Hotels want to send small orders (toiletries, snacks, a meal) to guests' rooms without sending a person each time. They need a delivery robot that staff load at the desk. It drives the corridors by itself, shares the lift with guests, keeps its load locked up on the way, and opens for the guest at the room. It works indoors on carpet, tile and lift sills, among people with bare feet and children, and is wiped down daily.

We develop and assemble service robots. We buy from the usual trades: machining, casting, sheet metal, plastics, extrusion, printing, electronics and catalogue parts.

| Need | Target or limit |
|---|---|
| Payload | 10 kg |
| Parcel that goes straight in | 220 x 250 mm, 200 mm high |
| Lower edge of the opening | at least 550 mm above the floor |
| Circle in which it turns round | 600 mm |
| Height | 1,100 mm |
| Mass, empty | 55 kg |
| Speed on the level, loaded | at least 0.8 m/s |
| Running time | 7 h |
| Charging, unattended | 6 h, at our present dock: 24 V class, 6 A, two sprung bars 71 and 89 mm above the floor |
| Ramps, driving and stopping both ways | 12 degrees |
| Sills | 10 mm |
| Push at the top, from any side | 50 N without falling over |
| Guest leaning on the top | 200 N down |
| Touch at its leading side that stops it | at most 25 N |
| Push of the closing door on a hand | at most 30 N anywhere |
| Locked door | holds against 100 N sideways |
| Stop by hand | to ISO 13850; can then be pushed aside, also with a flat battery |
| Volume | 1,500 a year |
| Works cost | aim of 3,000 dollars, tools spread over three years |

# The design

**What a ramp and a guest ask**

I plan for 47 kg empty, so 57 kg loaded, or 559 N. On 12 degrees, 116 N pulls it downhill. Two driven wheels of 82.5 mm radius then need 116 x 0.0825 / 2 = 4.8 N m each. The harder problem is a tall, narrow body: it must not fall when pushed at the top, yet its driven wheels must keep their grip where a ramp begins.

**A round body that turns where it stands**

A square body that turns inside 600 mm is at most 424 mm wide. Two tyres on a 370 mm track take 415 mm of that, which leaves under 5 mm a side for covers and a bumper, and its corners sweep past people's feet. A round body 500 mm across has neither problem. Two driven wheels on its diameter turn it on the spot.

With castors at one end only, braking would tip it over the axle. So there are four: two ahead and two behind.

**The bay above, and a door that stays inside the outline**

The drive and battery lie low and the bay stands on top, with its sill at 622 mm. The bay measures 245 x 280 mm inside and is 320 mm high. The opening is 228 mm high.

A side-hinged door 287 mm wide would reach about 440 mm from the robot's axis, into the guest. A door that slides down would carry its inward-curled top into the bay. I turn the door about the robot's own axis instead, behind the shells. With rounded corners the liner reaches 177 mm from the axis at its floor, and the door's inner face runs at 191.5 mm. The curled top runs on into a full disc of 108 mm radius, which turns on an upper pivot on the axis.

A worm gear motor (0.5 N m) drives the door through a 20 to 60 tooth belt, for about 1.4 N m. Bringing some 1.2 kg at 0.195 m to 48 degrees/s in 0.2 s takes 0.2 N m; the rest is for the brush seals. The current limit holds the peak at 2.8 N m.

A 100 N pull at the door's edge makes 19.5 N m. Through the large pulley that would put 680 N on the belt, so a sprung solenoid bolt 145 mm out holds the arm instead. It takes 134 N and is rated at 500 N.

**Keeping the tyres down at a ramp's foot**

Six rigid wheels would leave the driven pair hanging. The castors touch 155 mm ahead of the axle and 173 mm behind, so the foot of a 12 degree ramp opens 0.213 x 155 x 173 / 328 = 17 mm under the tyres. Each wheel hangs on its own trailing arm of 8 mm steel, with 19 mm of droop.

One stiff spring would go on pressing while the body tilts, and help to topple it. I use two stages. A coil spring (25 N at rest) follows the wheel all the way down. A bought spring plunger adds 78 N only near the castors' level.

The rear castors stand 85 mm to each side and 158 mm back. Further back, on the same circle, would resist rearing better but would stand too narrow for turns on a ramp.

The wheels are bought hub servos: 6.5 N m rated, 13 N m peak, with an 8 N m spring-applied brake. At 625 degrees/s they give 0.90 m/s.

**Plates, pillars and posts**

A cast base would need a large tool. The cost aim decides for plates cut from sheet: an 8 mm steel base plate, a 4 mm steel deck and six hexagonal aluminium pillars between them. The heavy plate lies lowest, where it steadies the body.

Four extruded aluminium posts carry three trays and the roof. The 10 kg load bends the 3 mm aluminium shelf across 266 mm. Beside its 44 mm hole that gives 98 x 266 / 4 / 339 = 19 MPa.

**Covers for 1,500 a year**

Thermoformed covers need cheaper tools, but every rim would need trimming and every lap and boss gluing on. I mould them: ABS for the shells, the cap and the skirt, PC for the door and windows. The cost aim also shapes the split. The band, the light ring and the side strips are each one moulding used twice. The side strips hide the screws along the shells' seams and peel off for service.

**A skirt that feels a touch**

The whole skirt is the bumper. It slides 8 mm on six steel bushes against two sprung switches. They hold it forward with 12 N and open after 3 mm, at 14 N of spring plus friction, about 17 N. If the motors push on against a wall at their peak, up to 2 x 13 / 0.0825 = 315 N lands on the front bush.

**Stopping it, then pushing it away**

A latching mushroom button on the cap's wall, 924 mm up, cuts the drives and lets the brakes close. A second button opens the brakes while it is held. With a flat battery it draws on a reserve pack: 0.6 Ah at 22.4 V, over 19 W of coils, lasts about 40 minutes.

**Energy, eyes and cables**

Electronics, brakes, losses and rolling on carpet take 84 W. Seven hours need 588 Wh. The 30 Ah pack holds 672 Wh, and 90 % of it lasts 7.2 h.

A lidar looks out through a slot above the light ring. A depth camera behind the visor tilts 40 degrees down and sees the floor from about 175 mm ahead of the skirt. A second one looks out on the door side.

Wheel cables have slack loops for the suspension. One trunk climbs beside a post, clear of the door's path. In the cap its leads run round the door's disc, or at least 6 mm above it. The sonars' leads move with the skirt.

**Building and mending it**

Castors, battery strap and wheel units go on the base plate, then pillars, springs and deck. The electronics tray and the door drive are built on the bench, lowered between the posts and screwed from outside. Bay, roof, door and cap follow, then shells, battery and skirt. The battery comes out downward after four screws, with its plugs still in. Each wheel also leaves downward.

**Verdicts**

- Payload: met; the shelf sees 19 MPa, a tenth of its alloy's yield of about 190.
- Parcel and sill: met. The opening is 245 x 228 mm and the sill is at 622 mm. Taller goods must be tilted in, although the bay is 320 mm high.
- Turning circle, height, mass: met, with 516 mm, 970 mm and 47 kg.
- Speed: met, 0.90 m/s.
- Running time: to be tested; the sum gives 7.2 h. Charging: to be tested. 30 Ah / 6 A = 5 h holds only while the electronics sleep; awake, they take about 2 A of the 6, and 30 / 4 = 7.5 h is too long. So docking puts them to sleep. The contacts lie at the dock's 71 and 89 mm, but 16 and 18 mm behind the skirt's face; whether the bars reach them has to be measured at the dock.
- Ramps: missed in one case. Torque suffices (4.8 of 6.5 N m, brakes 8 N m), and the grip needed, an estimated 0.57 when starting at the ramp's foot, is to be tested. But an emergency stop while backing, loaded and facing up 11 to 12 degrees, can rear the body, and it then slides. It turns round instead of backing down such a ramp: the drive control refuses to back, except out of the dock.
- Sills: to be tested. I estimate a grip of 0.55 going forward. Backward asks more, so it turns round for a sill.
- Push at the top: to be tested; I estimate that 60 N topples it. The separate wheel arms make it softer sideways: it may lean on to a wheel buffer before it is held, so the 50 N must be tried there first.
- Leaning: to be tested. All of the load on one seam rail would put 296 MPa in a bracket of 3 mm, over the steel's yield of 235, unless the shells carried part of it. The brackets are therefore 5 mm thick: 296 x (3 / 5)² = 107 MPa, or 53 MPa with half the load on each rail.
- Touch: missed. The skirt feels only pushes from the front, not from the sides or the door side, and at the front the 25 N is to be tested, above all off centre. The sides and the door side need a pressure-sensitive edge that also stops the motors, to be tested at 25 N. Still to be worked out are a profile that both a foot and an upright leg meet before the body, and a lead that moves with the skirt. At 2 m/s² the robot needs 200 mm to stop from full speed, but the skirt's last 5 mm suffice only below √(4 x 0.005) = 0.14 m/s, and must also cover the delay before the motors brake. So the drive control slows it to 0.1 m/s near anything that the sensors see in its way: it then stops in 2.5 mm, which leaves 25 ms for the delay. Heading down a 12 degree ramp, where it brakes at only some 0.3 m/s² with a grip of 0.6, it slows to 0.04 m/s and stops in 2.7 mm.
- Door's push: to be tested. It is 14 N at the edge and 26 N at the inner end of the curled top. A narrow tongue to the pivot would push harder nearer the axis, with 2.8 / 0.054 = 52 N halfway in, where only a narrow gap above the roof's flange keeps fingers out. The full disc turns within its own outline, so no edge pushes harder than 26 N.
- Locked door: to be tested. The bolt is strong enough, but the door and its screws are unproven.
- Stop by hand: the latching button and brakes are chosen for it; conformity is to be tested, and the yellow background that the standard asks for behind the button isn't in the model yet. Pushing aside with a flat battery: met, for about 40 minutes in all from a full reserve pack.
- Daily wiping: not shown. The cleaner must be tried on the ABS and PC, which some disinfectants crack, and the cap's open sound holes need a water-repellent mesh.
- Bare feet: open. The rim ends 28 mm above the floor, so toes can get under it toward the castors; a soft lip that still passes ramps and sills has to be worked out.
- Volume: the processes suit 1,500 a year.
- Cost: not costed; parts, assembly and tools must be added up against the 3,000 dollars. Cut plates, doubled mouldings and bought hub motors serve it.

The model that follows lacks the pressure-sensitive edge, the soft lip, the stop button's yellow background and the sound holes' mesh, which must be settled before its release. It holds no control software either: the slowing, the refusal to back and the sleep in the dock are still to be written and tried.

design.py (build123d, millimetres) builds the pieces and their assembly, and ends with product, the parts list, where each made piece names the folder of its shop programs. Its other words: bodies: what moves as one, the first standing still; joins: how the copies of a body hold; joints: a tree, each at 0 in the pose drawn; stops: copies that meet at the end of a range; couples: gears, screws, belts and cables; followers: pushed along until they touch; rolls: how it runs on the floor; springs: their two ends; cables: drawn only; order: each copy with the way it comes from, and how far; show: about six seconds of the product at work; along: threaded on before the wire is fixed; bends: pressed aside as the other moves; carries: the load of its use; yearly: how many are made in a year; spec: the ratings, loads, sizes and flows of such a product; drives: what moves each axis; tools: tool points with their payload. Part 1 of 4:

FILE: design.py
import functools
import math

from build123d import *

# The door faces -y, the robot drives toward +y. Covers and frame plates have their origin on the floor, on the robot's axis.

LOW = (Align.CENTER, Align.CENTER, Align.MIN)
HIGH = (Align.CENTER, Align.CENTER, Align.MAX)
UP, DOWN, AHEAD, BEHIND, RIGHT, LEFT = (0, 0, 1), (0, 0, -1), (0, 1, 0), (0, -1, 0), (1, 0, 0), (-1, 0, 0)
SIDES = (-1, 1)
FAR = 300  # reach of a cut that goes right through
LEAD_IN = 0.5
CLEAR = {3: 3.4, 4: 4.5, 5: 5.5, 6: 6.6}  # clearance holes, ISO 273 medium
PITCH = {3: 0.5, 4: 0.7, 5: 0.8, 6: 1, 8: 1, 12: 1, 16: 1}  # M8, M12 and M16 are the fine threads of switches and plungers
SINK = {3: 6.72, 4: 8.96}  # heads of ISO 10642
SQUEEZE = 1.03  # rubber sleeves are this much over the size of their holes

# ---- Covers ----
WALL, THIN, GAP = 4, 3, 0.6  # white shells, other mouldings, and the seam between two covers
COVE_R, THIN_COVE_R, ROOT_R = WALL / 2, THIN / 2, 0.8  # inside corners between walls, and at the roots of ribs
HEIGHT, BASE_R, BODY_R = 970, 250, 208
SKIRT_Z, BAND_Z, RING_Z, SHELL_Z, WAIST_Z, SILL_Z = 32.5, 150, 213, 236, 570, 622
SKIRT_FOOT_R, SKIRT_BELLY, SKIRT_EDGE_R = 236, (245.3, 85), 6
SKIRT_WALL, SKIRT_FLANGE_R, SKIRT_SEAM = 3.5, 222, 1.5  # wall, flange, and the running gap under the band
# The skirt is the bumper. Its two halves are linked, hang on six bushes under the base plate and slide back by 8. Two sprung plunger switches
# hold it forward with 12 N, so that it stands 8 proud of the band on the sensor side; they open after 3, at about 17 N.
SKIRT_SLIDE, SKIRT_SCREW_R, SKIRT_SCREW_ANGLES, SKIRT_TAB_W = 8, 215, (30, 90, 150), 24
SLIDER_D, SLIDER_FLANGE, GUIDE_PLAY, SIDE_PLAY = 9, (20, 1.5), 0.6, 3  # the slots on the centre line guide, those at the sides only carry
LINK, LINK_X, LINK_HOLES, LINK_EAR_R = (14, 42), 221, 28, 8
PUSH_RIB_Y, PUSH_RIB_T, PUSH_RIB_Z = 230, (3, 1.8), (75, 128)  # the switches bear on their edges
RIM_R, RIM_W, RIM_H = 235, 5, 4.5
RING_R, SHELL_R = 246, 243  # the light ring's lower and upper edge
SPIGOT_H, SPIGOT_ROOT_R = 5, 0.5  # on the light ring, inside the shells
GATE_POCKET, RING_GATE_R, SHELL_GATE_R = (14, 2.6, 0.8), 243.6, 240.5  # light ring and door shell are gated on their lower edges, over pockets
BAND_INNER_R, BAND_SCREW_R, BAND_SCREW_ANGLES, BAND_SLOT_L = 212, 219, (20, 65, 115, 160), 6
RIB_R, RIB_DROP, RIB_T, RIB_GAP = (232, 235.6), 10, (2.6, 1.4), 2.5  # inner edge and thickness at root and tip, and the gap to the skirt
RIB_ANGLES = (2, 27, 52, 77, 103, 128, 153, 178)
LED_WALL_R, LED_Z, LED_H, LED_T, LED_NOTCH_W = 230, 218, 12, 2, 12
SCOOP = [(-240, 320), (-224.5, 346), (-207, 380), (-196, 404), (-184.5, 439), (-172.5, 484), (-160.5, 548), (-150.5, SILL_Z), (-149, 640)]  # y, z of the border round the shield
SHIELD_R, SHIELD_KNEE_Z, SHIELD_FOOT, SHIELD_LAP = 203, 530, (191, 380), 7
SHIELD_EDGE = [(0, 404), (38, 412), (76, 439), (106, 484), (125, 548), (138, SILL_Z), (140, 640)]  # x, z
CRESCENT_Z, CRESCENT_R = 463, 420
CHEEK_EDGE = [(-150.5, SILL_Z), (-147.5, 720), (-146, 805)]  # y, z of the edge beside the door
CHEEK_TOP = [(-146, 805), (-140, 835), (-121, 854), (-85, 864), (0, 878)]
SHELL_EDGE_R, TRIM_EDGE_R = 3, 1  # rounds of the white shells' rims, and of the sill and the side strips
CHEEK_LAP_X, CHEEK_LAP_Y, CHEEK_LAP_H, CHEEK_LAP_T, CHEEK_BEVEL = 163, -18, 10, 2, 0.4
BROW = [(0, 878), (45, 887), (85, 893)]  # the sensor shell's top edge, up to its peak
BROW_SLOPE = 0.17  # across the seam
DIP = [(85, 893), (125, 881), (157, 846), (180, 796), (195, 758), (204, 741), (214, 728)]
SLOT_Z, SLOT_H, SLOT_END_Y, SLOT_BACK_Y = 281, 38, 22, 74
SLOT_CORNERS = [(162, SLOT_BACK_Y), (250, 0)]  # the slot's rear wall
LIDAR_NOTCH_Z, LIDAR_NOTCH = 252, [(SLOT_BACK_Y - 2 * WALL, 78, 48), (193, 64, 10)]  # y, width and height of its ends: its sides lean by 3 degrees
STRIP_W, STRIP_Z0, STRIP_Z1, STRIP_T = 38, 431, 780, 2
STRIP_TAPE = 0.05  # of that thickness is transfer tape
SEAM_SCREW_Y, SEAM_SCREW_SUNK, SHELL_SCREW_Z, CHEEK_SCREW_Z = 9.5, 0.2, (580, 606), (650, 756)  # under the strips
SHELL_BOSS_X, SHELL_BOSS_Y, SHELL_BOSS_Z, SHELL_BOSS_D = 55, -190, 319, 8.4
STUD_NECK, STUD_BALL, STUD_COLLAR, STUD_SHANK, STUD_WAY_D, GROMMET_LIP = 8, 9.4, 2, (4.2, 12), 12, 1.5
CAP_Z, CAP_SLOPE, CAP_CROWN_R, CAP_EDGE_R = 937, 12, 2400, 5
CAP_WALL = [(204, 790), (202.2, 890), (195.5, 990)]  # r, z: the cap's wall leans in toward the top
CAP_HEM = [(-220, 822), (-135, 822), (-90, 846), (220, 910)]  # y, z of its lower edge
NOTCH_SIDE, NOTCH_CORNER_R, TONGUE_Y, TONGUE_R = [(93, -83), (139, -144)], 14, 116, 160
SEAT_W, SEAT_L, SEAT_H, SEAT_CORNER_R, SEAT_Y, SEAT_Z, SEAT_SLOPE = 200, 142, 14, 14, 92, 959, 9
SEAT_BLEND_R = 4  # where the seat rises out of the crown, and at its top
WINDOW_W, WINDOW_L = 158, 102
MIC_Y, MIC_R, MIC_HOLE = -52, 38, 2.5
CAP_BUTTON_Z, STOP_ANGLE, RELEASE_ANGLE, KEY_NOTCH_D = 924, 90, 122, 2  # stop and brake release, in the cap's wall behind the screen
CAP_DOOR_GAP, CAP_CORNER_Z, CAP_CORNER_DRAFT = 2, 855, 3  # under that height the inner edges of the cap's corners lean away from the door
CAP_RIB_Z, CAP_RIB_W = (858, 874), (2.4, 1.8)  # behind the shells' top edges
GRILLE, GRILLE_PITCH, GRILLE_HOLE = [(134, 12), (170, 8), (171, 52), (152, 94), (124, 114), (121, 52)], 7, 2.5
VISOR_T, VISOR_EDGE = 2.5, [(60, 980), (86, 866), (145, 825), (182, 727)]  # hidden edge

# ---- Door ----
DOOR_R, DOOR_T, DOOR_TOP, DOOR_SHOULDER_Z, DOOR_CURL, DOOR_FLAT_R = 195, 3.5, 895, 885, 36, 126
DOOR_Z, DOOR_ANGLE, DOOR_W, DOOR_DISC_R = 490, 48, 287, 108  # hidden edges
DOOR_SWING, DOOR_SCREW_ANGLES = 94, (-42, -14, 14, 42)  # the door turns about the robot's axis
DOOR_FOOT_R, DOOR_JOGGLE_Z = 193, (510, 516)  # the foot steps in, so that its screw heads pass the seam rail
BRUSH_ANGLE, BRUSH_W, BRUSH_PILE, BRUSH_Z0, BRUSH_Z1 = 46.5, 5, 10, 626, 816
SILL_BRUSH, LEDGE_BRUSH = (6.5, 7, 84), (4, 3, 80)  # pile, width, degrees of arc
ARM_Z, ARM_T, ARM_RIM_R, ARM_HUB_R, SPOKE_ANGLE, SPOKE_W, ARM_SCREW_R = 494, 10, 175, 30, -39, 22, 14
SHAFT_D, SHAFT_Z, SHAFT_FLANGE_D, SHAFT_FLANGE_T, SHAFT_COLLAR_D, SHAFT_PILOT_D, SHAFT_PILOT_L, SHAFT_FLAT = 10, 420, 40, 6, 16, 12, 6, 4.5
BEARING_D, BEARING_W, BEARING_RING_D, BEARING_SEAT_D, JOURNAL_D = 26, 8, 15.1, 25.99, 10.004  # 6000-2RS in a seat 26 M7, on a ground journal 10 k5
CLIP_GROOVE_D, CLIP_T, CLIP_D, CLIP_PLAY = 7, 0.9, 14, 0.4  # DIN 6799 7
HOUSING_Z, HOUSING_D, HOUSING_FLANGE_D, HOUSING_FLANGE_T, HOUSING_PILOT_D, HOUSING_BORE, HOUSING_SCREW_R = 425, 40, 60, 8, 32, 22, 25
ENCODER_H, ENCODER_SCREW_R, SHIM_D, SHIM_T = 18, 16.5, 14, 2
MAGNET_HUB_D, MAGNET_HUB_GRIP, MAGNET_HUB_L, MAGNET_GAP = 13, 3, 5.5, 1
LOCK_R, LOCK_D, LOCK_LOW, LOCK_HIGH, LOCK_EARS, BOLT_D, BOLT_CATCH, BOLT_STROKE, BOLT_PLAY = 145, 26, 22, 30, 42, 8, 6.5, 8, 0.5
BELT_PITCH, BELT_W, BELT_TEETH, BELT_BACK, BELT_LAND, BELT_CENTRES = 3, 9, 100, 0.8, 0.38, 87.92  # HTD 3M, 300 long
BELT_TOOTH = [(0.35, 1.15), (0.65, 0.94), (0.88, 0.55), (1.1, 0)]
PULLEY_HUB_L, PULLEY_FLANGE_T, PULLEY_FACE, PULLEY_GROOVE = 7.5, 1.2, 10.3, (2, 1.84, 1.28)
MOTOR_PULLEY, DOOR_PULLEY = (20, 6, 14, None, 3), (60, SHAFT_D, 33, 61, 5)  # teeth, bore, hub, flanges, set screw
MOTOR_BOX, MOTOR_END, MOTOR_CAN, MOTOR_SHAFT, MOTOR_FLAT = (46, 32, 25), 14.5, (24.4, 31), (6, 25), 2.5  # worm gear motor 46 x 32
MOTOR_HOLES = [(x, y) for x in (-25, 8) for y in (-9, 9)]
MOTOR_SLIDE = (-2.5, 1.5)  # in, to lay the belt on, and out, to tighten it
SWITCH_R, SWITCH_L, SWITCH_GAP, DOOR_STOP_R, STOP_POST_L, STOP_SPIGOT_L = 110, 42, 1.5, 125, 34, 7
PIVOT_D, PIVOT_FOOT_D, PIVOT_TOP, SOCKET_Z = 12, 16, 933, 914

# ---- Chassis ----
BASE_Z, BASE_T, PLATE_R = 36, 8, 229
WHEEL_NOTCH, BRAKE_NOTCH, AXLE_NOTCH = (158, 88), (143, 50), (106, 30)  # inner edge and half length
DECK_Z, DECK_T, DECK_R = 206, 4, 230
BASE_TOP, DECK_TOP = BASE_Z + BASE_T, DECK_Z + DECK_T
WHEEL_R, WHEEL_W, TRACK, HUB_R, AXLE_D, AXLE_FLAT, AXLE_END = 82.5, 45, 370, 62, 16, 7, 72  # 6.5 inch hub servo
BRAKE_R, BRAKE_W, BRAKE_DISC_R = 45, 18, 40
# Each wheel trails on an arm whose pivot lies ahead of it, so its tyre's load rises by 0.46 of its thrust, and falls by 0.46 of its braking:
# it digs in at a sill or uphill, and a locked wheel slides before the tower can tip.
SWING_X, SWING_T, SWING_W, SWING_Y, SWING_Z = 140.5, 8, 22, 136, 62
DROOP, BUMP = 8, 7  # degrees: 19 mm down and 16 up at the wheel; the foot of a 12 degree ramp takes 17 down
CARRIER_W, CARRIER_Y, CARRIER_TOP = 28, (-62, 68), 23.5
CARRIER_X = SWING_X - (SWING_T + CARRIER_W) / 2
SWING_SCREW_Y, SWING_SCREW_Z = (-32, 32, 56), 7.5
SWING_NOTCH_W = 17.5  # clear of the axle wherever the arm lies on its screws
CLAMP_L, CLAMP_T, CLAMP_GAP, CLAMP_SCREWS = 54, 10, 0.5, [(x, y) for x in (-7, 7) for y in (-17, 17)]
BUSH_BORE, BUSH_D, BUSH_L, BUSH_FLANGE_D, BUSH_FLANGE_T, BUSH_PRESS = 16, 18, 12, 24, 1, 0.04
PIN_PLAY, PIN_END_PLAY, PIN_SPIGOT_D, PIN_HEAD, PIN_THREAD, PIN_WASHER = 0.05, 0.2, 10, (22, 3), 16, (18, 6.4, 1.6)
SWING_BLOCK, SWING_BLOCK_SCREWS, SWING_BLOCK_DOWELS, DOWEL = (24, 42, 32), [(0, -15), (0, 15)], [(-5, -7), (5, 7)], (4, 12)
DOWEL_REAMED, DOWEL_DRILL, DOWEL_SLOT = 7, (3.8, 8), (5.5, 4.02)  # one dowel places the block; the other, in a slot that points at the first, only squares it
SWING_BLOCK_X = SWING_X + (SWING_T + PIN_END_PLAY + SWING_BLOCK[0]) / 2 + BUSH_FLANGE_T
# Each wheel is sprung in two stages. A coil spring, 1.06 N/mm and 25 N, follows it all the way down; a plunger, set 5 in, adds 78 N, but only near the castors' level.
# On a plane the tyres carry 330 N together: loaded, a grip of 0.5 holds the robot down 12 degrees, where it drives at 0.3 m/s, and 0.6 stops it in 150 mm.
# A nod of under 2 degrees runs the plungers out, and the 190 N that they bore then hold the tower back: 45 N at the cap tilt it no further, nor do its brakes on any floor.
SPRING_D, SPRING_WIRE, SPRING_COILS, SPRING_FREE = 36, 2.5, 10, 118
PLUNGER_D, PLUNGER_Y, PLUNGER_Z, PLUNGER_L, PLUNGER_PIN_D, PLUNGER_NOSE_R, PLUNGER_STROKE, PLUNGER_SET = 16, -31, 138, 85, 8, 20, 30, 5
PLUNGER_GUIDE, PLUNGER_COLLAR = 10, 4  # inside a plunger or a plunger switch
SPRING_SEAT_D, SPRING_SEAT_T, SPRING_SEAT_H = 38, 3, 12
SPRING_Z, SPRING_TOP = WHEEL_R + CARRIER_TOP + SPRING_SEAT_T, DECK_Z - SPRING_SEAT_T
CUSHION_D, CUSHION_BORE, CUSHION_T, BUFFER_D, BUFFER_H, BUFFER_Z = 24, 12, 6, 20, 20, 139
BUMP_STOPS, DROOP_STOPS = ([(s * CARRIER_X, y) for s in SIDES] for y in (37, 58))
PILLAR_D, END_THREAD, MID_PILLAR_Y = 16, 14, 130
PILLARS = [(sx * 166, sy * 102) for sx in SIDES for sy in SIDES] + [(0, s * MID_PILLAR_Y) for s in SIDES]
CASTOR_X, CASTOR_Y, CASTOR_H, CASTOR_WHEEL_D, CASTOR_WHEEL_W, CASTOR_TRAIL = 58, 170, 85, 65, 20, 15
CASTOR_PLATE, CASTOR_HOLES, CASTOR_RACE_D, CASTOR_ROOM_R = 60, 45, 42, 50
REAR_CASTOR_X, REAR_CASTOR_Y = 85, -158
REAR_CASTORS, FRONT_CASTORS = ([(s * x, y) for s in SIDES] for x, y in ((REAR_CASTOR_X, REAR_CASTOR_Y), (CASTOR_X, CASTOR_Y)))
CASTORS = REAR_CASTORS + FRONT_CASTORS
SHEET, LIGHT_SHEET = 3, 2
HAT_T, HAT_L, HAT_SPAN, HAT_CHAMFER = 4, 268, 2 * (CASTOR_X + CASTOR_ROOM_R), 16  # this bracket bridges the front castors
HAT_SCREWS = [(s * 125, y) for s in SIDES for y in (-20, 8)]
REAR_HAT_T, REAR_HAT_SCREWS, PILLAR_WAY_D = 5, (30, 30), 22  # the rear bracket stands between its castors
REAR_HAT_L, REAR_HAT_SPAN = 2 * REAR_CASTOR_X + CASTOR_PLATE, 2 * (REAR_CASTOR_X - CASTOR_ROOM_R - REAR_HAT_T)
BATTERY, BATTERY_STEP, TRAY_LIP, STRAP_W, STRAP_L = (170, 156, 150), (46, 40, 34), 25, 84, 200
BATTERY_WINDOW = (BATTERY[0] + 7, BATTERY[1] + 6)
STRAP_SCREWS, HATCH_SCREWS = ([(s * x, t * (STRAP_L / 2 - 9)) for s in SIDES for t in SIDES] for x in (14, 32))
PAD, PAD_T, PAD_GAP = 60, 6, 4
SERVICE_Y, SERVICE_W, SERVICE_Z, SERVICE_CHAMFER, SERVICE_FLANGE_Y, SERVICE_SCREWS = 219, 168, 56, 40, 186, [(-40, 197), (40, 197)]
BUTTON_Z, BREAKER_X, POWER_X, BUTTON_D, BREAKER_HOLE, POWER_HOLE = 120, -38, 36, 16, 44, 28
BUTTON_HOLE = BUTTON_D + 0.2  # IEC 60947-5-1
BLOCK, BLOCK_Z, BLOCK_SCREW_X, BLOCK_RECESS = (84, 34, 15), 80, 35, 1.5
CONTACT, CONTACT_PITCH, CONTACT_SCREW_X = (50, 10, 3), 18, 17
BUMP_SWITCH_X, BUMP_SWITCH_D, BUMP_SWITCH_L, BUMP_SWITCH_NOSE, BUMP_PIN_D, BUMP_HEAD = 72, 12, 50, 4.5, 5, (10, 2)
BUMP_STROKE, BUMP_SET = 14, 3  # set 3 in, it opens at 6 and is at 11 when the skirt lands: the covers may lie 2 off either way
SONAR_D, SONAR_L, SONAR_ANGLES = 18.5, 18, (50, 90, 130)
LEAD_WAY_D, CABLE_WAY_D, AIR_WAY_D = 10, 30, 60  # holes for grommets
DECK_WAYS, AIR_WAYS = [(-96, 36), (96, 36), (-30, -128)], [(-75, 120), (75, 120)]
DECK_WINDOWS = [(0, -5, 116, 80), (0, 77, 84, 40), (0, 166, 56, 44), (0, -191, 130, 30)]  # centre and size; they lighten it

# ---- Upper frame ----
POST, POST_X, POST_Y, POST_TOP = 20, 146, 60, 856
POSTS = [(sx * POST_X, sy * POST_Y) for sx in SIDES for sy in SIDES]
TRAY_X, FLANGE_H, FLANGE_Y, TRAY_SCREW_DROP = POST_X - POST / 2, 32, 72, 16  # the trays are bent up to 0.4 narrow, and the posts spring in to them
TRAY_PIN, TRAY_PIN_DROP, TRAY_NOTCH_W, CLINCH = (4, 24), 28, 5, (6.4, 0.9, 8.7, 2)  # M5 clinch nut: shank and body
MID_TOP, DRIVE_TOP, SHELF_TOP = 338, 462, 526
MID_Y, DRIVE_Y, SHELF_Y = (SHELL_BOSS_Y + STUD_COLLAR + GROMMET_LIP, 140), (-156, 125), 135
MID_WAY, HARNESS_SLOT, ARM_ACCESS_D = (15, -25), (-42, -55, 140, 16), 44
CAMERA, CAMERA_HOLE_X, REAR_CAMERA_Z = (90, 25, 25), 22.5, 433
CAMERA_CORNER_Y, CAMERA_TILT, CAMERA_DROP, CAMERA_BRACKET_W, CAMERA_BRACKET_SCREWS = 178, 40, 24, 64, [(-12, 159), (12, 159)]
RAIL_X, RAIL_W, RAIL_Z0, RAIL_Z1, RAIL_SCREW_Z, RAIL_FOOT_X, RAIL_FOOT_SCREW_X = 197.5, 32, 424, 861, (433, 449), 96, (105, 121)
RAIL_BRACKET_T = 5  # one bracket alone can carry a guest who leans on the cap
BAY, BAY_CORNER_R, BAY_SCREWS = (245, 280, 320), 30, [(x, y) for x in (-90, 90) for y in (-105, 105)]
LEDGE_R, ROOF_R, ROOF_Y, TRUNK, LAMP_WAY = 188.5, 186, -108, (-150, 26), (-112, -60)
JAMB_LEAN = 1.5  # degrees in from the door's path, which leans the jambs' edges back by 3
LINTEL = [(128, 880), (60, 888)]  # x, z of the top of the flange over the opening
CAP_FEET = [(-155, -20, 1), (-62, 174, 2), (62, 174, 2)]  # x, y, standoffs in the stack
STANDOFF_L, INSERT_D, INSERT_L = 40, 5, 8
PANEL, GASKET_T, GASKET_GAP = (172, 114, 20), 3, 2  # 7 inch touch panel with its computer
SCREEN_BRACKET_W, SCREEN_BRACKET_T, SCREEN_BRACKET_LIP, SCREEN_SCREW_X, PANEL_HOLES = 70, 1.5, 17, 25, 50
SPEAKER_X, SPEAKER_Y, SPEAKER_Z, SPEAKER_D, SPEAKER_EARS = 146, 60, 926, 50, 33
MIC_BOARD_D, MIC_BOARD_Z, MIC_SCREW_R = 84, 905, 24
LAMP, LAMP_Y = (200, 14, 6), -60

# ---- Electrics ----
LIDAR, LIDAR_Y, LIDAR_Z, LIDAR_HOLES, LIDAR_FOOT_X = (56, 56, 51), 160, 240, 44, 46
POWER_BOARD, CONTROL_BOARD, BOARD_T, BOARD_EDGE, BOARD_STANDOFF = (110, 84), (160, 80), 1.6, 5, 8
POWER_BOARD_AT, CONTROL_BOARD_AT = (65, -125), (-42, -122)
POWER_PLUGS = {"supply": (-36, -27), "charge": (-5, -27), "button": (9, -27), "stop": (37, -27),
               "control": (-33, 27), "panel": (-12, 27), "lidar": (2, 27), "router": (16, 27), "computer": (30, 27)}
CONTROL_PLUGS = {"contactor": (-61, 33), "battery": (-46, 33), "ring 1": (-32, 33), "bumper": (-21, 33), "sonar 3": (-10, 33), "sonar 2": (2, 33), "sonar 1": (14, 33),
                 "ring 2": (26, 33), "can": (38, 33), "brakes": (48, 33), "supply": (61, 33), "lamp": (-62, -33), "release": (-52, -33), "lock": (-42, -33),
                 "switch 1": (-30, -33), "encoder": (-16, -33), "motor": (-2, -33), "switch 2": (14, -33), "serial": (38, -33), "fan": (60, -33), "reserve": (-54, 4)}
FAN, FAN_T, FAN_HOLES, FAN_AT = 60, 15, 50, (75, -85)
EAR_T = 3
UNIT_SCREW = {DECK_TOP: 4, MID_TOP: 3}  # as thick as the plate that they are tapped into
# units on two ears: centre, height of the seat, body, hole spacing
UNITS = {"Servo driver": ((0, -5), DECK_TOP, (128, 97, 31), (142, 70)), "Contactor": ((-95, -102), DECK_TOP, (42, 32, 40), (56, 0)),
         "Fuse holder": ((-85, -152), DECK_TOP, (56, 24, 22), (70, 0)), "Computer": ((-45, 70), MID_TOP, (130, 120, 46), (144, 90)),
         "Router": ((82, 65), MID_TOP, (56, 90, 24), (70, 0)), "Precharge resistor": ((-102, -68), DECK_TOP, (24, 14, 14), (36, 0)),
         "Reserve pack": ((0, 76), DECK_TOP, (104, 54, 18), (118, 0))}
DECK_UNITS = [name for name, unit in UNITS.items() if unit[1] == DECK_TOP]


# ==== Helpers ====
def polar(r, angle):
    return r * math.cos(math.radians(angle)), r * math.sin(math.radians(angle))


def heading(start, end):
    return math.degrees(math.atan2(end[1] - start[1], end[0] - start[0]))


def from_door(r, angle):
    """A place in plan, by its angle from the middle of the shut door."""
    return polar(r, angle - 90)


def grid(dx, dy, centre=(0, 0)):
    return [(centre[0] + sx * dx / 2, centre[1] + sy * dy / 2) for sx in SIDES for sy in (SIDES if dy else (0,))]


def board_holes(size, centre=(0, 0)):
    return grid(size[0] - 2 * BOARD_EDGE, size[1] - 2 * BOARD_EDGE, centre)


def circle_of(r, count, start=0.0, centre=(0, 0)):
    return [(centre[0] + x, centre[1] + y) for x, y in (polar(r, start + k * 360 / count) for k in range(count))]


def facing(point, direction):
    """A place whose z axis points along direction, and whose x axis is level."""
    z = Vector(direction).normalized()
    return Location(Plane(point, x_dir=(1, 0, 0) if abs(z.Z) > 0.999 else Vector(UP).cross(z), z_dir=z))


def on_level(points, z, direction=UP):
    return [facing((x, y, z), direction) for x, y, *_ in points]


def round_holes(points, d):
    with Locations(*points):
        Circle(d / 2, mode=Mode.SUBTRACT)


def tapped_holes(places, d, depth):
    """Blind threads with the core drilled on by three pitches."""
    with Locations(*places):
        Cylinder(d / 2, depth, align=HIGH, mode=Mode.SUBTRACT)
        Cylinder((d - PITCH[d]) / 2, depth + 3 * PITCH[d], align=HIGH, mode=Mode.SUBTRACT)


def through_holes(places, d, depth):
    with Locations(*places):
        Cylinder(d / 2, 2 * depth, mode=Mode.SUBTRACT)


def sunk_holes(places, d, depth, sunk=0.0):
    r, head = CLEAR[d] / 2, SINK[d] / 2 + sunk
    hole = turned((0, -depth), (r, -depth), (r, r - head), (head + 0.5, 0.5), (0, 0.5))
    with Locations(*places):
        add(hole, mode=Mode.SUBTRACT)


def turned(*points):
    """A solid of revolution about z, from the corners (r, z) of its section."""
    with BuildPart() as part:
        with BuildSketch(Plane.XZ):
            Polygon(*points, align=None)
        revolve(axis=Axis.Z)
    return part.part


def tube(outer, inner, z0, z1):
    return turned((inner / 2, z0), (outer / 2, z0), (outer / 2, z1), (inner / 2, z1))


def bent_section(plane, points, t):
    """The section of a bent sheet along its middle line. Every bend has an inner radius of one thickness."""
    line = [Vector(p) for p in points]
    ways = [(b - a).normalized() for a, b in zip(line, line[1:])]
    normals = [Vector(-w.Y, w.X) for w in ways]
    mitres = [normals[0], *((a + b) / (1 + a.dot(b)) for a, b in zip(normals, normals[1:])), normals[-1]]
    left, right = ([p + m * side * t / 2 for p, m in zip(line, mitres)] for side in (1, -1))
    with BuildSketch(plane) as section:
        Polygon(*[(p.X, p.Y) for p in right + left[::-1]], align=None)
        for k in range(1, len(line) - 1):
            inner, outer = (left[k], right[k]) if ways[k - 1].cross(ways[k]).Z > 0 else (right[k], left[k])
            fillet(section.vertices().sort_by_distance(inner)[0], t)
            fillet(section.vertices().sort_by_distance(outer)[0], 2 * t)
    return section.sketch


def hat_section(plane, span, length, z0, z1, t):
    """A hat that stands on z0, clear inside over span and up to z1."""
    leg = span / 2 + t / 2
    return bent_section(plane, [(-length / 2, z0 + t / 2), (-leg, z0 + t / 2), (-leg, z1 + t / 2), (leg, z1 + t / 2), (leg, z0 + t / 2), (length / 2, z0 + t / 2)], t)


def half_ring(section, seam=0):
    """A section turned through the half on the side of +y, less the seam. With seam: it reaches back to that y."""
    beyond = 5 if seam else 0
    with BuildPart() as half:
        revolve(Rot(0, 0, -beyond) * section, axis=Axis.Z, revolution_arc=180 + 2 * beyond)
        split(bisect_by=Plane.XZ.offset(-seam - GAP / 2), keep=Keep.BOTTOM)
    return half.part


def seam_screws(side, y_sign, heights, sunk=0.0):
    """Radial screw places beside the seam on that side."""
    angle = math.degrees(math.asin(y_sign * SEAM_SCREW_Y / BODY_R))
    (x, y), (u, v) = polar(BODY_R - sunk, angle), polar(1, angle)
    return [facing((side * x, y, z), (side * u, v, 0)) for z in heights]


def door_screws(r):
    return [facing((*from_door(r, a), ARM_Z + ARM_T / 2), (*from_door(1, a), 0)) for a in DOOR_SCREW_ANGLES]


# ==== Covers ====
@functools.cache
def tower(inset=0.0, z0=SHELL_Z, z1=920):
    """The waisted body of revolution, inset from the outside."""
    with BuildPart() as body:
        with BuildSketch(Plane.XZ):
            with BuildLine():
                flare = TangentArc((BODY_R - inset, WAIST_Z), (SHELL_R - inset, SHELL_Z), tangent=(0, -1))
                foot = [flare @ 1] + [(SHELL_R - inset, z0)] * (z0 < SHELL_Z)
                Polyline(*foot, (0, z0), (0, z1), (BODY_R - inset, z1), flare @ 0)
            make_face()
        revolve(axis=Axis.Z)
    return body.part


def scoop_outline(inset=0.0):
    """From the side: all that lies behind the scooped border of the shield."""
    points = [(y + inset, z) for y, z in SCOOP]
    with BuildSketch(Plane.YZ) as outline:
        with BuildLine():
            Spline(*points)
            Polyline(points[0], (-FAR, SHELL_Z), (-FAR, 0), (FAR, 0), (FAR, points[-1][1]), points[-1])
        make_face()
    return outline.sketch


@functools.cache
def scooped_tower(inset=0.0, z0=SHELL_Z):
    with BuildPart() as body:
        add(tower(inset, z0))
        extrude(scoop_outline(inset), amount=FAR, both=True, mode=Mode.INTERSECT)
    return body.part


@functools.cache
def shield_drum(inset=0.0):
    """The shield's surface: upright at the sill, curving in toward its tip."""
    with BuildPart() as drum:
        with BuildSketch(Plane.YZ):
            with BuildLine():
                arc = TangentArc((SHIELD_R - inset, SHIELD_KNEE_Z), (SHIELD_FOOT[0] - inset, SHIELD_FOOT[1]), tangent=(0, -1))
                Polyline(arc @ 1, (0, SHIELD_FOOT[1]), (0, SILL_Z + 30), (SHIELD_R - inset, SILL_Z + 30), arc @ 0)
            make_face()
        revolve(axis=Axis.Z)
    return drum.part


def shield_outline(grow=0.0):
    half = [(x + grow * min(1, x / 90), z - grow * max(0, 1 - x / 120)) for x, z in SHIELD_EDGE]
    points = [(-x, z) for x, z in half[:0:-1]] + half
    with BuildSketch(Plane.XZ) as outline:
        with BuildLine():
            Spline(*points)
            Line(points[-1], points[0])
        make_face()
    return outline.sketch


SHELL_BOSSES = [facing((s * SHELL_BOSS_X, SHELL_BOSS_Y, SHELL_BOSS_Z), AHEAD) for s in SIDES]
STUD_WAYS = [p * Pos(0, 0, STUD_COLLAR + GROMMET_LIP) for p in SHELL_BOSSES]


def door_shell_moulding():
    with BuildPart() as bosses:
        with Locations(*SHELL_BOSSES):
            Cone(SHELL_BOSS_D / 2 + 0.6, SHELL_BOSS_D / 2, 40, align=HIGH)
        add(tower(WALL / 2), mode=Mode.INTERSECT)
    with BuildPart() as shell:
        add(scooped_tower())
        add(scooped_tower(WALL, SHELL_Z - 5), mode=Mode.SUBTRACT)
        add(shield_drum(), mode=Mode.SUBTRACT)  # the shield's seat
        extrude(shield_outline(), amount=FAR, dir=BEHIND, mode=Mode.SUBTRACT)
        with Locations((0, -GAP / 2, 0)):
            Box(2 * FAR, FAR, SILL_Z, align=(Align.CENTER, Align.MAX, Align.MIN), mode=Mode.INTERSECT)
        add(bosses.part)
        with Locations(*SHELL_BOSSES):  # pilots for the ball studs
            Cone(1.45, 1.7, 25, align=HIGH, mode=Mode.SUBTRACT)
    return shell.part


DOOR_SHELL_HOLES = [p for s in SIDES for p in seam_screws(s, -1, SHELL_SCREW_Z)]


def make_door_shell():
    with BuildPart() as shell:
        add(door_shell_moulding())
        sunk_holes(DOOR_SHELL_HOLES, 4, 2 * WALL, SEAM_SCREW_SUNK)
    return shell.part


def make_shell_stud():
    """Screwed into the door shell on the bench. Its ball snaps through a grommet as the shell is pushed home, and pulls out again by hand."""
    (d, length), neck, ball, end = STUD_SHANK, STUD_NECK / 2, STUD_BALL / 2, STUD_COLLAR + SHEET + 2 * GROMMET_LIP
    with BuildPart() as part:
        with BuildSketch():
            RegularPolygon(5.5, 6, major_radius=False)
        extrude(amount=STUD_COLLAR)
        add(turned((0, -length), (0.1 * d, -length), (d / 2, 0.8 * d - length), (d / 2, 0), (neck, 0), (neck, end), (ball, end + 1), (ball, end + 2), (2, end + 7), (0, end + 7)))
    return part.part


def make_stud_grommet():
    bore, r, top = STUD_NECK / 2, STUD_WAY_D / 2, SHEET + GROMMET_LIP
    return turned((bore, -GROMMET_LIP), (r + 2, -GROMMET_LIP), (r + 2, 0), (r, 0), (r, SHEET), (r + 1.5, SHEET), (r, top), (bore, top))


@functools.cache
def shield_blank():
    with BuildPart() as blank:
        add(shield_drum())
        add(shield_drum(THIN), mode=Mode.SUBTRACT)
        extrude(shield_outline(SHIELD_LAP), amount=FAR, dir=BEHIND, mode=Mode.INTERSECT)
        split(bisect_by=Plane.XY.offset(SILL_Z), keep=Keep.BOTTOM)
    return blank.part


def make_shield():
    with BuildPart() as shield:
        add(shield_blank())
        with Locations((0, 0, CRESCENT_Z - CRESCENT_R)):
            Cylinder(CRESCENT_R + 0.1, 2 * FAR, rotation=(90, 0, 0), mode=Mode.SUBTRACT)
        fillet(shield.edges().sort_by_distance((0, -SHIELD_R, SILL_Z))[0], TRIM_EDGE_R)
    return shield.part


def make_crescent_window():
    """The shield's tip, which the rear camera looks through."""
    with BuildPart() as window:
        add(shield_blank())
        with Locations((0, 0, CRESCENT_Z - CRESCENT_R)):
            Cylinder(CRESCENT_R - 0.1, 2 * FAR, rotation=(90, 0, 0), mode=Mode.INTERSECT)
    return window.part


def shell_rim(shell):
    """The outer edges that run beside the door, under the cap and round the visor."""
    return [e for e in shell.edges() if (p := e @ 0.5).Z > SILL_Z + WALL and abs(p.Y) > GAP and math.hypot(p.X, p.Y) > BODY_R - 0.1]


def cheek_outline():
    with BuildSketch(Plane.YZ) as outline:
        with BuildLine():
            upright = ThreePointArc(*CHEEK_EDGE)
            Spline(*CHEEK_TOP, tangents=(upright % 1, (1, BROW_SLOPE)))
            Polyline(CHEEK_TOP[-1], (0, SILL_Z), CHEEK_EDGE[0])
        make_face()
    return outline.sketch


def cheek_lap(side):
    """The tongue under the cheek's lower edge, which is bonded inside the door shell."""
    back, tip, root = BODY_R - WALL, SILL_Z - CHEEK_LAP_H, SILL_Z + GAP + THIN
    with BuildPart() as lap:
        add(turned((back - CHEEK_LAP_T, tip), (back, tip + LEAD_IN), (back, root + CHEEK_LAP_T), (back - CHEEK_LAP_T, root)))
        with Locations((side * (CHEEK_LAP_X + FAR / 2), CHEEK_LAP_Y - FAR / 2, SILL_Z)):
            Box(FAR, FAR, FAR, mode=Mode.INTERSECT)
    return lap.part


def cheek_moulding(side):
    with BuildPart() as cheek:
        with Locations(Rot(0, 0, 90)):
            add(turned((BODY_R - WALL, SILL_Z + GAP - CHEEK_BEVEL), (BODY_R, SILL_Z + GAP), (BODY_R, HEIGHT), (BODY_R - WALL, HEIGHT)))
        extrude(cheek_outline(), amount=FAR, dir=(side, 0, 0), mode=Mode.INTERSECT)
        split(bisect_by=Plane.XZ.offset(GAP / 2))
        fillet(shell_rim(cheek), SHELL_EDGE_R)
        add(cheek_lap(side))
    return cheek.part


def make_right_cheek():
    with BuildPart() as cheek:
        add(cheek_moulding(1))
        sunk_holes(seam_screws(1, -1, CHEEK_SCREW_Z), 4, 2 * WALL, SEAM_SCREW_SUNK)
    return cheek.part


def make_left_cheek():
    with BuildPart() as cheek:
        add(make_right_cheek())
        mirror(about=Plane.YZ, mode=Mode.REPLACE)
    return cheek.part

@functools.cache
def lidar_slot(grow=0.0):
    """The level slot in which the lidar sweeps, with 1 degree of draft."""
    half, rise, centre = SLOT_H / 2 + grow, FAR * math.tan(math.radians(1)), SLOT_END_Y + SLOT_H / 2
    right = [(x - grow * 0.36, y - grow) for x, y in SLOT_CORNERS] + [(FAR, -10), (FAR, FAR)]
    with BuildPart() as slot:
        with BuildSketch(Plane.YZ):
            with BuildLine():
                Polyline((centre, SLOT_Z + half), (centre + FAR, SLOT_Z + half + rise), (centre + FAR, SLOT_Z - half - rise), (centre, SLOT_Z - half))
                TangentArc((centre, SLOT_Z - half), (centre, SLOT_Z + half), tangent=(-FAR, rise))
            make_face()
        extrude(amount=FAR, both=True)
        with BuildSketch() as plan:
            Polygon(*right, *[(-x, y) for x, y in right[::-1]], align=None)
            fillet(plan.vertices().sort_by_distance((0, 0, 0))[:2], 2 * COVE_R + grow)
        extrude(amount=WAIST_Z, mode=Mode.INTERSECT)
        fillet(slot.edges().sort_by_distance((0, SLOT_BACK_Y, SLOT_Z))[:2], COVE_R + grow)  # it runs on all round the rear wall
    return slot.part


def lidar_notch():
    """Room for the lidar in the slot's floor and rear wall."""
    with BuildPart() as notch:
        for y, width, height in LIDAR_NOTCH:
            with BuildSketch(Plane.XZ.offset(-y)):
                with Locations((0, LIDAR_NOTCH_Z)):
                    Rectangle(width, height, align=(Align.CENTER, Align.MIN))
        loft(ruled=True)
    return notch.part


def brow_outline(drop=0.0):
    brow, dip = [(y, z - drop) for y, z in BROW], [(y, z - drop) for y, z in DIP]
    with BuildSketch(Plane.YZ) as outline:
        with BuildLine():
            Spline(*brow, tangents=((1, BROW_SLOPE), (1, 0)))
            Spline(*dip, tangents=((1, 0), (1, -1.1)))
            Polyline(dip[-1], (FAR, dip[-1][1]), (FAR, 0), (0, 0), brow[0])
        make_face()
    return outline.sketch


SLOT_SCREWS = [facing((s * POST_X, SLOT_BACK_Y, SLOT_Z), AHEAD) for s in SIDES]
SENSOR_SHELL_HOLES = [p for s in SIDES for p in seam_screws(s, 1, SHELL_SCREW_Z + CHEEK_SCREW_Z)]


def sensor_shell_moulding():
    with BuildPart() as room:
        add(tower(WALL, SHELL_Z - 5, 930))
        add(lidar_slot(WALL), mode=Mode.SUBTRACT)
        fillet(room.edges(Select.NEW), COVE_R)
    with BuildPart() as shell:
        add(tower())
        add(lidar_slot(), mode=Mode.SUBTRACT)
        add(room.part, mode=Mode.SUBTRACT)
        extrude(brow_outline(), amount=FAR, both=True, mode=Mode.INTERSECT)
        split(bisect_by=Plane.XZ.offset(-GAP / 2), keep=Keep.BOTTOM)
        fillet(shell_rim(shell), SHELL_EDGE_R)
        add(lidar_notch(), mode=Mode.SUBTRACT)
        through_holes(SLOT_SCREWS, CLEAR[5], 2 * WALL)
    return shell.part


def make_sensor_shell():
    with BuildPart() as shell:
        add(sensor_shell_moulding())
        sunk_holes(SENSOR_SHELL_HOLES, 4, 2 * WALL, SEAM_SCREW_SUNK)
    return shell.part


def make_side_strip():
    with BuildPart() as strip:
        add(tower(-STRIP_T))
        add(tower(-STRIP_TAPE, SHELL_Z - 5, 930), mode=Mode.SUBTRACT)
        with BuildSketch(Plane.YZ):
            with Locations((0, (STRIP_Z0 + STRIP_Z1) / 2)):
                SlotOverall(STRIP_Z1 - STRIP_Z0, STRIP_W, rotation=90)
        extrude(amount=-FAR, mode=Mode.INTERSECT)
        fillet([e for e in strip.edges() if not tower(-0.8 * STRIP_T).is_inside(e @ 0.5) and e.bounding_box().size.Z > 1], TRIM_EDGE_R)
    return strip.part


def skirt_profile(inset):
    return (BASE_R - inset, BAND_Z - SKIRT_SEAM), (SKIRT_BELLY[0] - inset, SKIRT_BELLY[1]), (SKIRT_FOOT_R - inset, SKIRT_Z)


SKIRT_INSIDE = (*skirt_profile(SKIRT_WALL)[:2], (SKIRT_FOOT_R - SKIRT_WALL + 0.7, SKIRT_Z + THIN))
SKIRT_SCREWS = [polar(SKIRT_SCREW_R, a) for a in SKIRT_SCREW_ANGLES]
SKIRTS = [Pos(0, SKIRT_SLIDE), Rot(0, 0, 180)]  # the sensor skirt's place at rest, and the door skirt's


def skirt_section():
    outer, inner = skirt_profile(0), SKIRT_INSIDE
    with BuildSketch(Plane.XZ) as section:
        with BuildLine():
            ThreePointArc(*outer)
            ThreePointArc(*inner)
            Line(outer[0], inner[0])
            Polyline(outer[2], (SKIRT_FLANGE_R, SKIRT_Z), (SKIRT_FLANGE_R, SKIRT_Z + THIN), inner[2])
        make_face()
        fillet(section.vertices().sort_by_distance((*outer[2], 0))[0], SKIRT_EDGE_R)
        fillet(section.vertices().sort_by_distance((*inner[2], 0))[0], SKIRT_EDGE_R - THIN)
    return section.sketch


def skirt_half(seam, castors, end_play=0.0):
    """Half of the bowl round the wheels, drawn on the side of +y and back to its seam. end_play lengthens the middle slot inward."""
    (side_x, side_y), (_, middle_y), _ = SKIRT_SCREWS
    reach, link_holes = SKIRT_SLIDE + SKIRT_TAB_W / 2, grid(2 * LINK_X, 0, (0, seam + LINK_HOLES / 2))
    with BuildPart() as skirt:
        add(half_ring(skirt_section(), seam))
        with BuildSketch(Plane.XY.offset(SKIRT_Z)):  # tabs under the base plate, which run out into the flange, and ears for the links
            with Locations((0, middle_y - reach)):
                RectangleRounded(SKIRT_TAB_W, 100, 8, align=(Align.CENTER, Align.MIN))
            with Locations(*grid(2 * side_x - SKIRT_TAB_W + 100, 0, (0, side_y - reach))):
                RectangleRounded(100, 100, 8, align=(Align.CENTER, Align.MIN))
            with Locations(*link_holes):
                Circle(LINK_EAR_R)
            Circle(SKIRT_FLANGE_R + 5, mode=Mode.INTERSECT)
        extrude(amount=THIN)
        with BuildSketch(Plane.XY.offset(SKIRT_Z)):
            with Locations((0, middle_y - (SKIRT_SLIDE + end_play) / 2)):
                SlotOverall(SKIRT_SLIDE + end_play + SLIDER_D, SLIDER_D + GUIDE_PLAY, rotation=90)
            with Locations(*grid(2 * side_x, 0, (0, side_y - SKIRT_SLIDE / 2))):
                SlotCenterToCenter(SKIRT_SLIDE, SLIDER_D + SIDE_PLAY, rotation=90)
            with Locations(*link_holes):
                Circle(CLEAR[4] / 2)
            with Locations(*castors):  # room for the castors to swivel
                Circle(CASTOR_ROOM_R)
        extrude(amount=THIN, mode=Mode.SUBTRACT)
    return skirt.part


def make_door_skirt():
    """Its slot is the longer, so that a knock ends on the sensor skirt's own bush."""
    return skirt_half(0, [(-x, -y) for x, y in REAR_CASTORS], SIDE_PLAY / 2)


def service_openings():
    """Openings for the main breaker, the power button and the dock's sprung bars."""
    with BuildPart() as openings:
        for x, d in ((BREAKER_X, BREAKER_HOLE), (POWER_X, POWER_HOLE)):
            with Locations(facing((x, SERVICE_Y + 10, BUTTON_Z), AHEAD)):
                Cone(d / 2 - 0.5, d / 2 + 1.5, 60, align=LOW)
        with BuildSketch(Plane(facing((0, SERVICE_Y + 10, BLOCK_Z), AHEAD))):
            with GridLocations(0, CONTACT_PITCH, 1, 2):
                RectangleRounded(CONTACT[0] + 6, CONTACT[1] - 1, 3)
        extrude(amount=60, taper=-2)
    return openings.part


SONARS = [facing((*polar(BASE_R - 0.6, a), BUTTON_Z), (*polar(1, a), 0)) for a in SONAR_ANGLES]


def push_ribs():
    """Each stands inside the sensor skirt, square to a bump switch's plunger but for 1 degree of draft."""
    (z0, z1), (t0, t1), (top, belly, _) = PUSH_RIB_Z, PUSH_RIB_T, skirt_profile(SKIRT_WALL / 2)
    with BuildPart() as ribs:
        with BuildSketch(Plane.XZ):
            with Locations(*grid(2 * BUMP_SWITCH_X, 0)):
                Polygon((-t0 / 2, z0), (t0 / 2, z0), (t1 / 2, z1), (-t1 / 2, z1), align=None)
        extrude(amount=BASE_R, dir=AHEAD)
        split(bisect_by=Plane((0, PUSH_RIB_Y, BUTTON_Z - BUMP_HEAD[0] / 2), z_dir=(0, *polar(1, -1))))
        add(turned((0, z0), (belly[0] - 1.5, z0), belly, top, (0, top[1])), mode=Mode.INTERSECT)
    return ribs.part


def sensor_skirt_moulding():
    """Its axis lies ahead of the robot's, so it reaches back by as much to the seam."""
    with BuildPart() as skirt:
        add(skirt_half(-SKIRT_SLIDE, FRONT_CASTORS))
        add(push_ribs())
        add(service_openings(), mode=Mode.SUBTRACT)
    return skirt.part


def make_sensor_skirt():
    with BuildPart() as skirt:
        add(sensor_skirt_moulding())
        through_holes(SONARS, SONAR_D, 3 * SKIRT_WALL)
    return skirt.part


def make_skirt_link():
    """Lies on the flanges of both halves, across their seam."""
    with BuildPart() as link:
        with BuildSketch():
            RectangleRounded(*LINK, 4)
            with GridLocations(0, LINK_HOLES, 1, 2):
                Circle(2, mode=Mode.SUBTRACT)
        extrude(amount=SHEET)
    return link.part


def slider_profile():
    """r, z from the end that is screwed against the base plate, down to the flange that carries the skirt."""
    r, (flange, t), length = SLIDER_D / 2, SLIDER_FLANGE, BASE_Z - SKIRT_Z
    return [(r - 0.3, 0), (r, -0.3), (r, -length), (flange / 2, -length), (flange / 2, -length - t)]


def make_skirt_bush():
    profile = slider_profile()
    return turned((CLEAR[5] / 2, 0), *profile, (CLEAR[5] / 2, profile[-1][1]))


def make_rim():
    """Stuck under the skirt's rolled edge, outside the castors' sweep."""
    with BuildSketch(Plane.XZ) as section:
        with Locations((RIM_R - RIM_W / 2, SKIRT_Z - RIM_H)):
            Rectangle(RIM_W, RIM_H + THIN, align=(Align.CENTER, Align.MIN))
        fillet(section.vertices().group_by(Axis.Y)[0], 2)
        add(Plane.XZ.to_local_coords(skirt_section()), mode=Mode.SUBTRACT)
    return half_ring(section.sketch)


BAND_SCREWS = [polar(BAND_SCREW_R, a) for a in BAND_SCREW_ANGLES]
LED_WALL_DRAFT = 0.3


def band_rib():
    """Stiffens the band, and reaches down behind the skirt's top edge to take a hard knock on it."""
    tip, back = BAND_Z - RIB_DROP, BASE_R - SKIRT_WALL - RIB_GAP
    with BuildPart() as rib:
        with BuildSketch(Plane.XZ):
            Polygon((RIB_R[1], tip), (back - 0.5, tip), (back, BAND_Z), (BASE_R - 1.5, BAND_Z), (RING_R - 1, DECK_TOP + 1), (RIB_R[0], DECK_TOP + 1), align=None)
        extrude(amount=RIB_T[0], both=True)
        with BuildSketch(Plane.YZ):
            Polygon((-RIB_T[1] / 2, tip), (RIB_T[1] / 2, tip), (RIB_T[0] / 2, DECK_TOP + 1), (-RIB_T[0] / 2, DECK_TOP + 1), align=None)
        extrude(amount=FAR, mode=Mode.INTERSECT)
    return rib.part


def gate_pocket(r, z):
    """Room in a seat for what is left of the gate of the moulding that stands on it."""
    with BuildPart() as pocket:
        with BuildSketch(Plane.XY.offset(z)):
            with Locations((0, r)):
                RectangleRounded(*GATE_POCKET[:2], 1)
        extrude(amount=-GATE_POCKET[2])
    return pocket.part


def make_band():
    """Half of the band under the light ring. Its upright wall carries the LED strip."""
    belly, under = (BASE_R - 1.3, (BAND_Z + RING_Z) / 2), (RING_R - THIN + 0.3, DECK_TOP)
    with BuildSketch(Plane.XZ) as section:
        with BuildLine():
            ThreePointArc((BASE_R, BAND_Z), belly, (RING_R, RING_Z))
            ThreePointArc((BASE_R - THIN, BAND_Z), (belly[0] - THIN, belly[1]), under)
            Line((BASE_R, BAND_Z), (BASE_R - THIN, BAND_Z))
            Polyline((RING_R, RING_Z), (LED_WALL_R, RING_Z), (LED_WALL_R - LED_WALL_DRAFT, SHELL_Z), (LED_WALL_R - 2, SHELL_Z), (LED_WALL_R - 2 - LED_WALL_DRAFT, RING_Z),
                     (BAND_INNER_R, RING_Z), (BAND_INNER_R, DECK_TOP), under)
        make_face()
        fillet([section.vertices().sort_by_distance((*p, 0))[0] for p in (under, (LED_WALL_R, RING_Z), (LED_WALL_R - 2, RING_Z))], THIN_COVE_R)
    with BuildPart() as band:
        add(half_ring(section.sketch))
        with Locations(*[Rot(0, 0, angle) for angle in RIB_ANGLES]):
            add(band_rib())
        fillet([e for e in band.edges(Select.NEW) if e.center().Z > BAND_Z + 1], ROOT_R)
        through_holes(on_level(BAND_SCREWS[1:3], RING_Z), CLEAR[4], 2 * THIN)
        with BuildSketch(Plane.XY.offset(RING_Z)):  # the end screws have slots, along which the moulding shrinks toward the middle pair
            with Locations(*[Location(p, heading(p, (0, BAND_SCREWS[1][1]))) for p in BAND_SCREWS[::3]]):
                SlotOverall(BAND_SLOT_L, CLEAR[4])
        extrude(amount=-THIN, mode=Mode.SUBTRACT)
        add(gate_pocket(RING_GATE_R, RING_Z), mode=Mode.SUBTRACT)
        with BuildSketch(Plane.XZ):  # notch for the strip's lead and the ring's key
            Polygon((-LED_NOTCH_W / 2 + 0.5, LED_Z), (LED_NOTCH_W / 2 - 0.5, LED_Z), (LED_NOTCH_W / 2, SHELL_Z), (-LED_NOTCH_W / 2, SHELL_Z), align=None)
        extrude(amount=FAR, dir=AHEAD, mode=Mode.SUBTRACT)
    return band.part


def make_led_strip():
    r0, r1 = (LED_WALL_R - LED_WALL_DRAFT * (z - RING_Z) / (SHELL_Z - RING_Z) for z in (LED_Z, LED_Z + LED_H))
    with BuildSketch(Plane.XZ) as section:
        Polygon((r0, LED_Z), (r0 + LED_T, LED_Z), (r1 + LED_T, LED_Z + LED_H), (r1, LED_Z + LED_H), align=None)
    return half_ring(section.sketch)


def make_light_ring():
    """Half of the diffuser. Its spigot centres the shells."""
    spigot, inner = SHELL_R - WALL - 0.3, LED_WALL_R + 0.1
    roots, corner, top = [(spigot, SHELL_Z), (spigot - 2.6, SHELL_Z)], (SHELL_R - THIN, SHELL_Z - THIN), SHELL_Z + SPIGOT_H
    with BuildSketch(Plane.XZ) as section:
        Polygon((RING_R, RING_Z), (SHELL_R, SHELL_Z), roots[0], (spigot - 1.1, top), (spigot - 2.4, top), roots[1],
                (inner, SHELL_Z), (inner, SHELL_Z - THIN), corner, (RING_R - THIN - 0.4, RING_Z), align=None)
        fillet(section.vertices().sort_by_distance((*corner, 0))[0], THIN_COVE_R)
        fillet([section.vertices().sort_by_distance((*p, 0))[0] for p in roots], SPIGOT_ROOT_R)
    with BuildPart() as ring:
        add(half_ring(section.sketch))
        with Locations((0, LED_WALL_R, SHELL_Z)):  # key in the band's notch
            Box(LED_NOTCH_W - 0.6, 5, THIN, align=HIGH)
        add(gate_pocket(SHELL_GATE_R, SHELL_Z), mode=Mode.SUBTRACT)
    return ring.part


@functools.cache
def door_sweep(grow, draft=0):
    """The solid that the door's outside sweeps as it turns. With draft, it widens downward."""
    r, top, bottom = DOOR_R + grow, DOOR_TOP + grow, DOOR_Z - 10 + grow
    with BuildPart() as room:
        with BuildSketch(Plane.YZ) as section:
            foot = [(0, bottom), (DOOR_FOOT_R + grow, bottom), (DOOR_FOOT_R + grow, DOOR_JOGGLE_Z[0])]
            wall = [(r + (CAP_CORNER_Z - z) * math.tan(math.radians(draft)), z) for z in (DOOR_JOGGLE_Z[1], DOOR_SHOULDER_Z + grow * 0.87)]
            Polygon(*foot, *wall, (DOOR_FLAT_R, top), (0, top), align=None)
            fillet(section.vertices().sort_by_distance((*wall[1], 0))[0], DOOR_CURL + grow)
            fillet(section.vertices().group_by(Axis.Y)[-1].sort_by(Axis.X)[-1], 100 + grow)
        revolve(axis=Axis.Z)
    return room.part


def door_moulding():
    with BuildPart() as door:
        add(door_sweep(0))
        add(door_sweep(-DOOR_T), mode=Mode.SUBTRACT)
        with BuildSketch(Plane.XY.offset(DOOR_Z)):
            Polygon((0, 0), from_door(2 * FAR, -DOOR_ANGLE), from_door(2 * FAR, DOOR_ANGLE), align=None)
            Circle(DOOR_DISC_R)  # round the upper pivot; it turns within its own outline, so that no edge near the axis can push a hand
        extrude(amount=2 * FAR, mode=Mode.INTERSECT)
        Box(DOOR_W, 2 * FAR, 2 * HEIGHT, mode=Mode.INTERSECT)  # blunt side edges
    return door.part


def make_door():
    with BuildPart() as door:
        add(door_moulding())
        through_holes(door_screws(DOOR_FOOT_R), CLEAR[3], 2 * DOOR_T)
        through_holes(on_level([(0, 0)], DOOR_TOP), PIVOT_D, 2 * DOOR_T)
    return door.part


def make_brush_seal():
    """At its free height: the door bends the pile by 1 mm."""
    with BuildPart() as seal:
        add(tube(2 * (BODY_R - WALL), 2 * (BODY_R - WALL - BRUSH_PILE), BRUSH_Z0, BRUSH_Z1))
        Box(BRUSH_W, FAR, 2 * HEIGHT, align=(Align.CENTER, Align.MAX, Align.CENTER), mode=Mode.INTERSECT)
    return seal.part


def level_brush(inner, top, pile, width, arc):
    """The two brushes close the slot along the sill when the door is open, and the door parts them."""
    with BuildPart() as brush:
        with BuildSketch(Plane.XZ.rotated((0, 0, -90 - arc / 2))):
            with Locations((inner, top)):
                Rectangle(pile, width, align=(Align.MIN, Align.MAX))
        revolve(axis=Axis.Z, revolution_arc=arc)
    return brush.part


def make_sill_brush():
    return level_brush(SHIELD_R - THIN - SILL_BRUSH[0], SILL_Z - 2, *SILL_BRUSH)


def make_ledge_brush():
    return level_brush(LEDGE_EDGE_R, LEDGE_Z + THIN, *LEDGE_BRUSH)


SEAT = Plane((0, SEAT_Y, SEAT_Z), x_dir=RIGHT, z_dir=(0, *polar(1, 90 + SEAT_SLOPE)))
PANEL_BACK = -THIN - GASKET_GAP - PANEL[2]


@functools.cache
def cap_drum(inset):
    points = [(r - inset, z) for r, z in CAP_WALL]
    with BuildPart() as drum:
        with BuildSketch(Plane((0, 0, 0), x_dir=BEHIND, z_dir=LEFT)):
            with BuildLine():
                Spline(*points)
                Polyline(points[-1], (0, points[-1][1]), (0, points[0][1]), points[0])
            make_face()
        revolve(axis=Axis.Z)
    return drum.part


def crown(inset):
    """All that lies under the cap's sloping, slightly domed top."""
    apex, normal = Vector(0, 0, CAP_Z), Vector(0, *polar(1, 90 + CAP_SLOPE))
    with BuildPart() as dome:
        with BuildSketch(Plane(apex, x_dir=(0, *polar(1, CAP_SLOPE)), z_dir=RIGHT)):
            with BuildLine():
                arc = CenterArc((0, -CAP_CROWN_R), CAP_CROWN_R - inset, 82, 8)
                Polyline(arc @ 1, (0, -FAR), ((arc @ 0).X, -FAR), arc @ 0)
            make_face()
        revolve(axis=Axis(apex, normal))
    return dome.part


def crown_height(x, y):
    cy, cz = polar(CAP_CROWN_R, CAP_SLOPE - 90)
    return CAP_Z + cz + math.sqrt(CAP_CROWN_R ** 2 - x * x - (y - cy) ** 2)


def notch_outline(z, grow):
    """The door's notch in the cap at height z, with a tongue that bulges toward the door."""
    (x0, y0), (x1, y1) = NOTCH_SIDE
    slope = (y0 - y1) / (x1 - x0)
    tip = y0 + x0 * slope + grow * math.hypot(1, slope)
    with BuildSketch(Plane.XY.offset(z)) as notch:
        Polygon((0, tip), (-(tip + FAR) / slope, -FAR), ((tip + FAR) / slope, -FAR), align=None)
        with Locations((0, TONGUE_R - TONGUE_Y)):
            Circle(TONGUE_R - grow, mode=Mode.SUBTRACT)
        fillet(notch.vertices().group_by(Axis.Y)[-1], NOTCH_CORNER_R + grow)
    return notch.sketch


@functools.cache
def cap_body(inset, edge):
    """The cap as a solid: a drum under a sloping crown, less the door's notch, with the screen's raised seat."""
    z0, z1 = CAP_WALL[0][1], CAP_WALL[-1][1]
    with BuildPart() as cap:
        add(cap_drum(inset))
        add(crown(inset), mode=Mode.INTERSECT)
        loft([notch_outline(z0 - 1, inset - 1.5), notch_outline(z1, inset + 2)], ruled=True, mode=Mode.SUBTRACT)
        fillet([e for e in cap.edges() if e.bounding_box().size.Z > 50 and e.bounding_box().min.Z < z0 + 1 and e.center().Y < -TONGUE_Y], edge + 2)
        fillet(cap.faces().filter_by(GeomType.SPHERE)[0].edges(), edge)
        for drop, grow in ((0, 0), (SEAT_H, SEAT_H)):
            with BuildSketch(SEAT.offset(-inset - drop)):
                RectangleRounded(SEAT_W - inset + grow, SEAT_L - inset + grow, SEAT_CORNER_R + (grow - inset) / 2)
        loft(ruled=True)
        fillet(cap.edges(Select.NEW), SEAT_BLEND_R)
        fillet(cap.faces().filter_by(SEAT).sort_by(Axis.Z)[-1].edges(), SEAT_BLEND_R - inset)
    return cap.part


def hem_outline(lift=0.0):
    """From the side: all that lies under the cap's lower edge."""
    with BuildSketch(Plane.YZ) as outline:
        Polygon((CAP_HEM[0][0], SILL_Z), (CAP_HEM[-1][0], SILL_Z), *[(y, z + lift) for y, z in CAP_HEM[::-1]], align=None)
    return outline.sketch


def grille_holes():
    """A honeycomb of sound holes in a leaf on each side of the screen."""
    edges = list(zip(GRILLE, GRILLE[1:] + GRILLE[:1]))
    lattice = [(SPEAKER_X + (i + j % 2 / 2) * GRILLE_PITCH, SPEAKER_Y + j * GRILLE_PITCH * math.sqrt(3) / 2) for i in range(-5, 5) for j in range(-9, 10)]
    return [(s * x, y) for x, y in lattice if all((b[0] - a[0]) * (y - a[1]) > (b[1] - a[1]) * (x - a[0]) for a, b in edges) for s in SIDES]
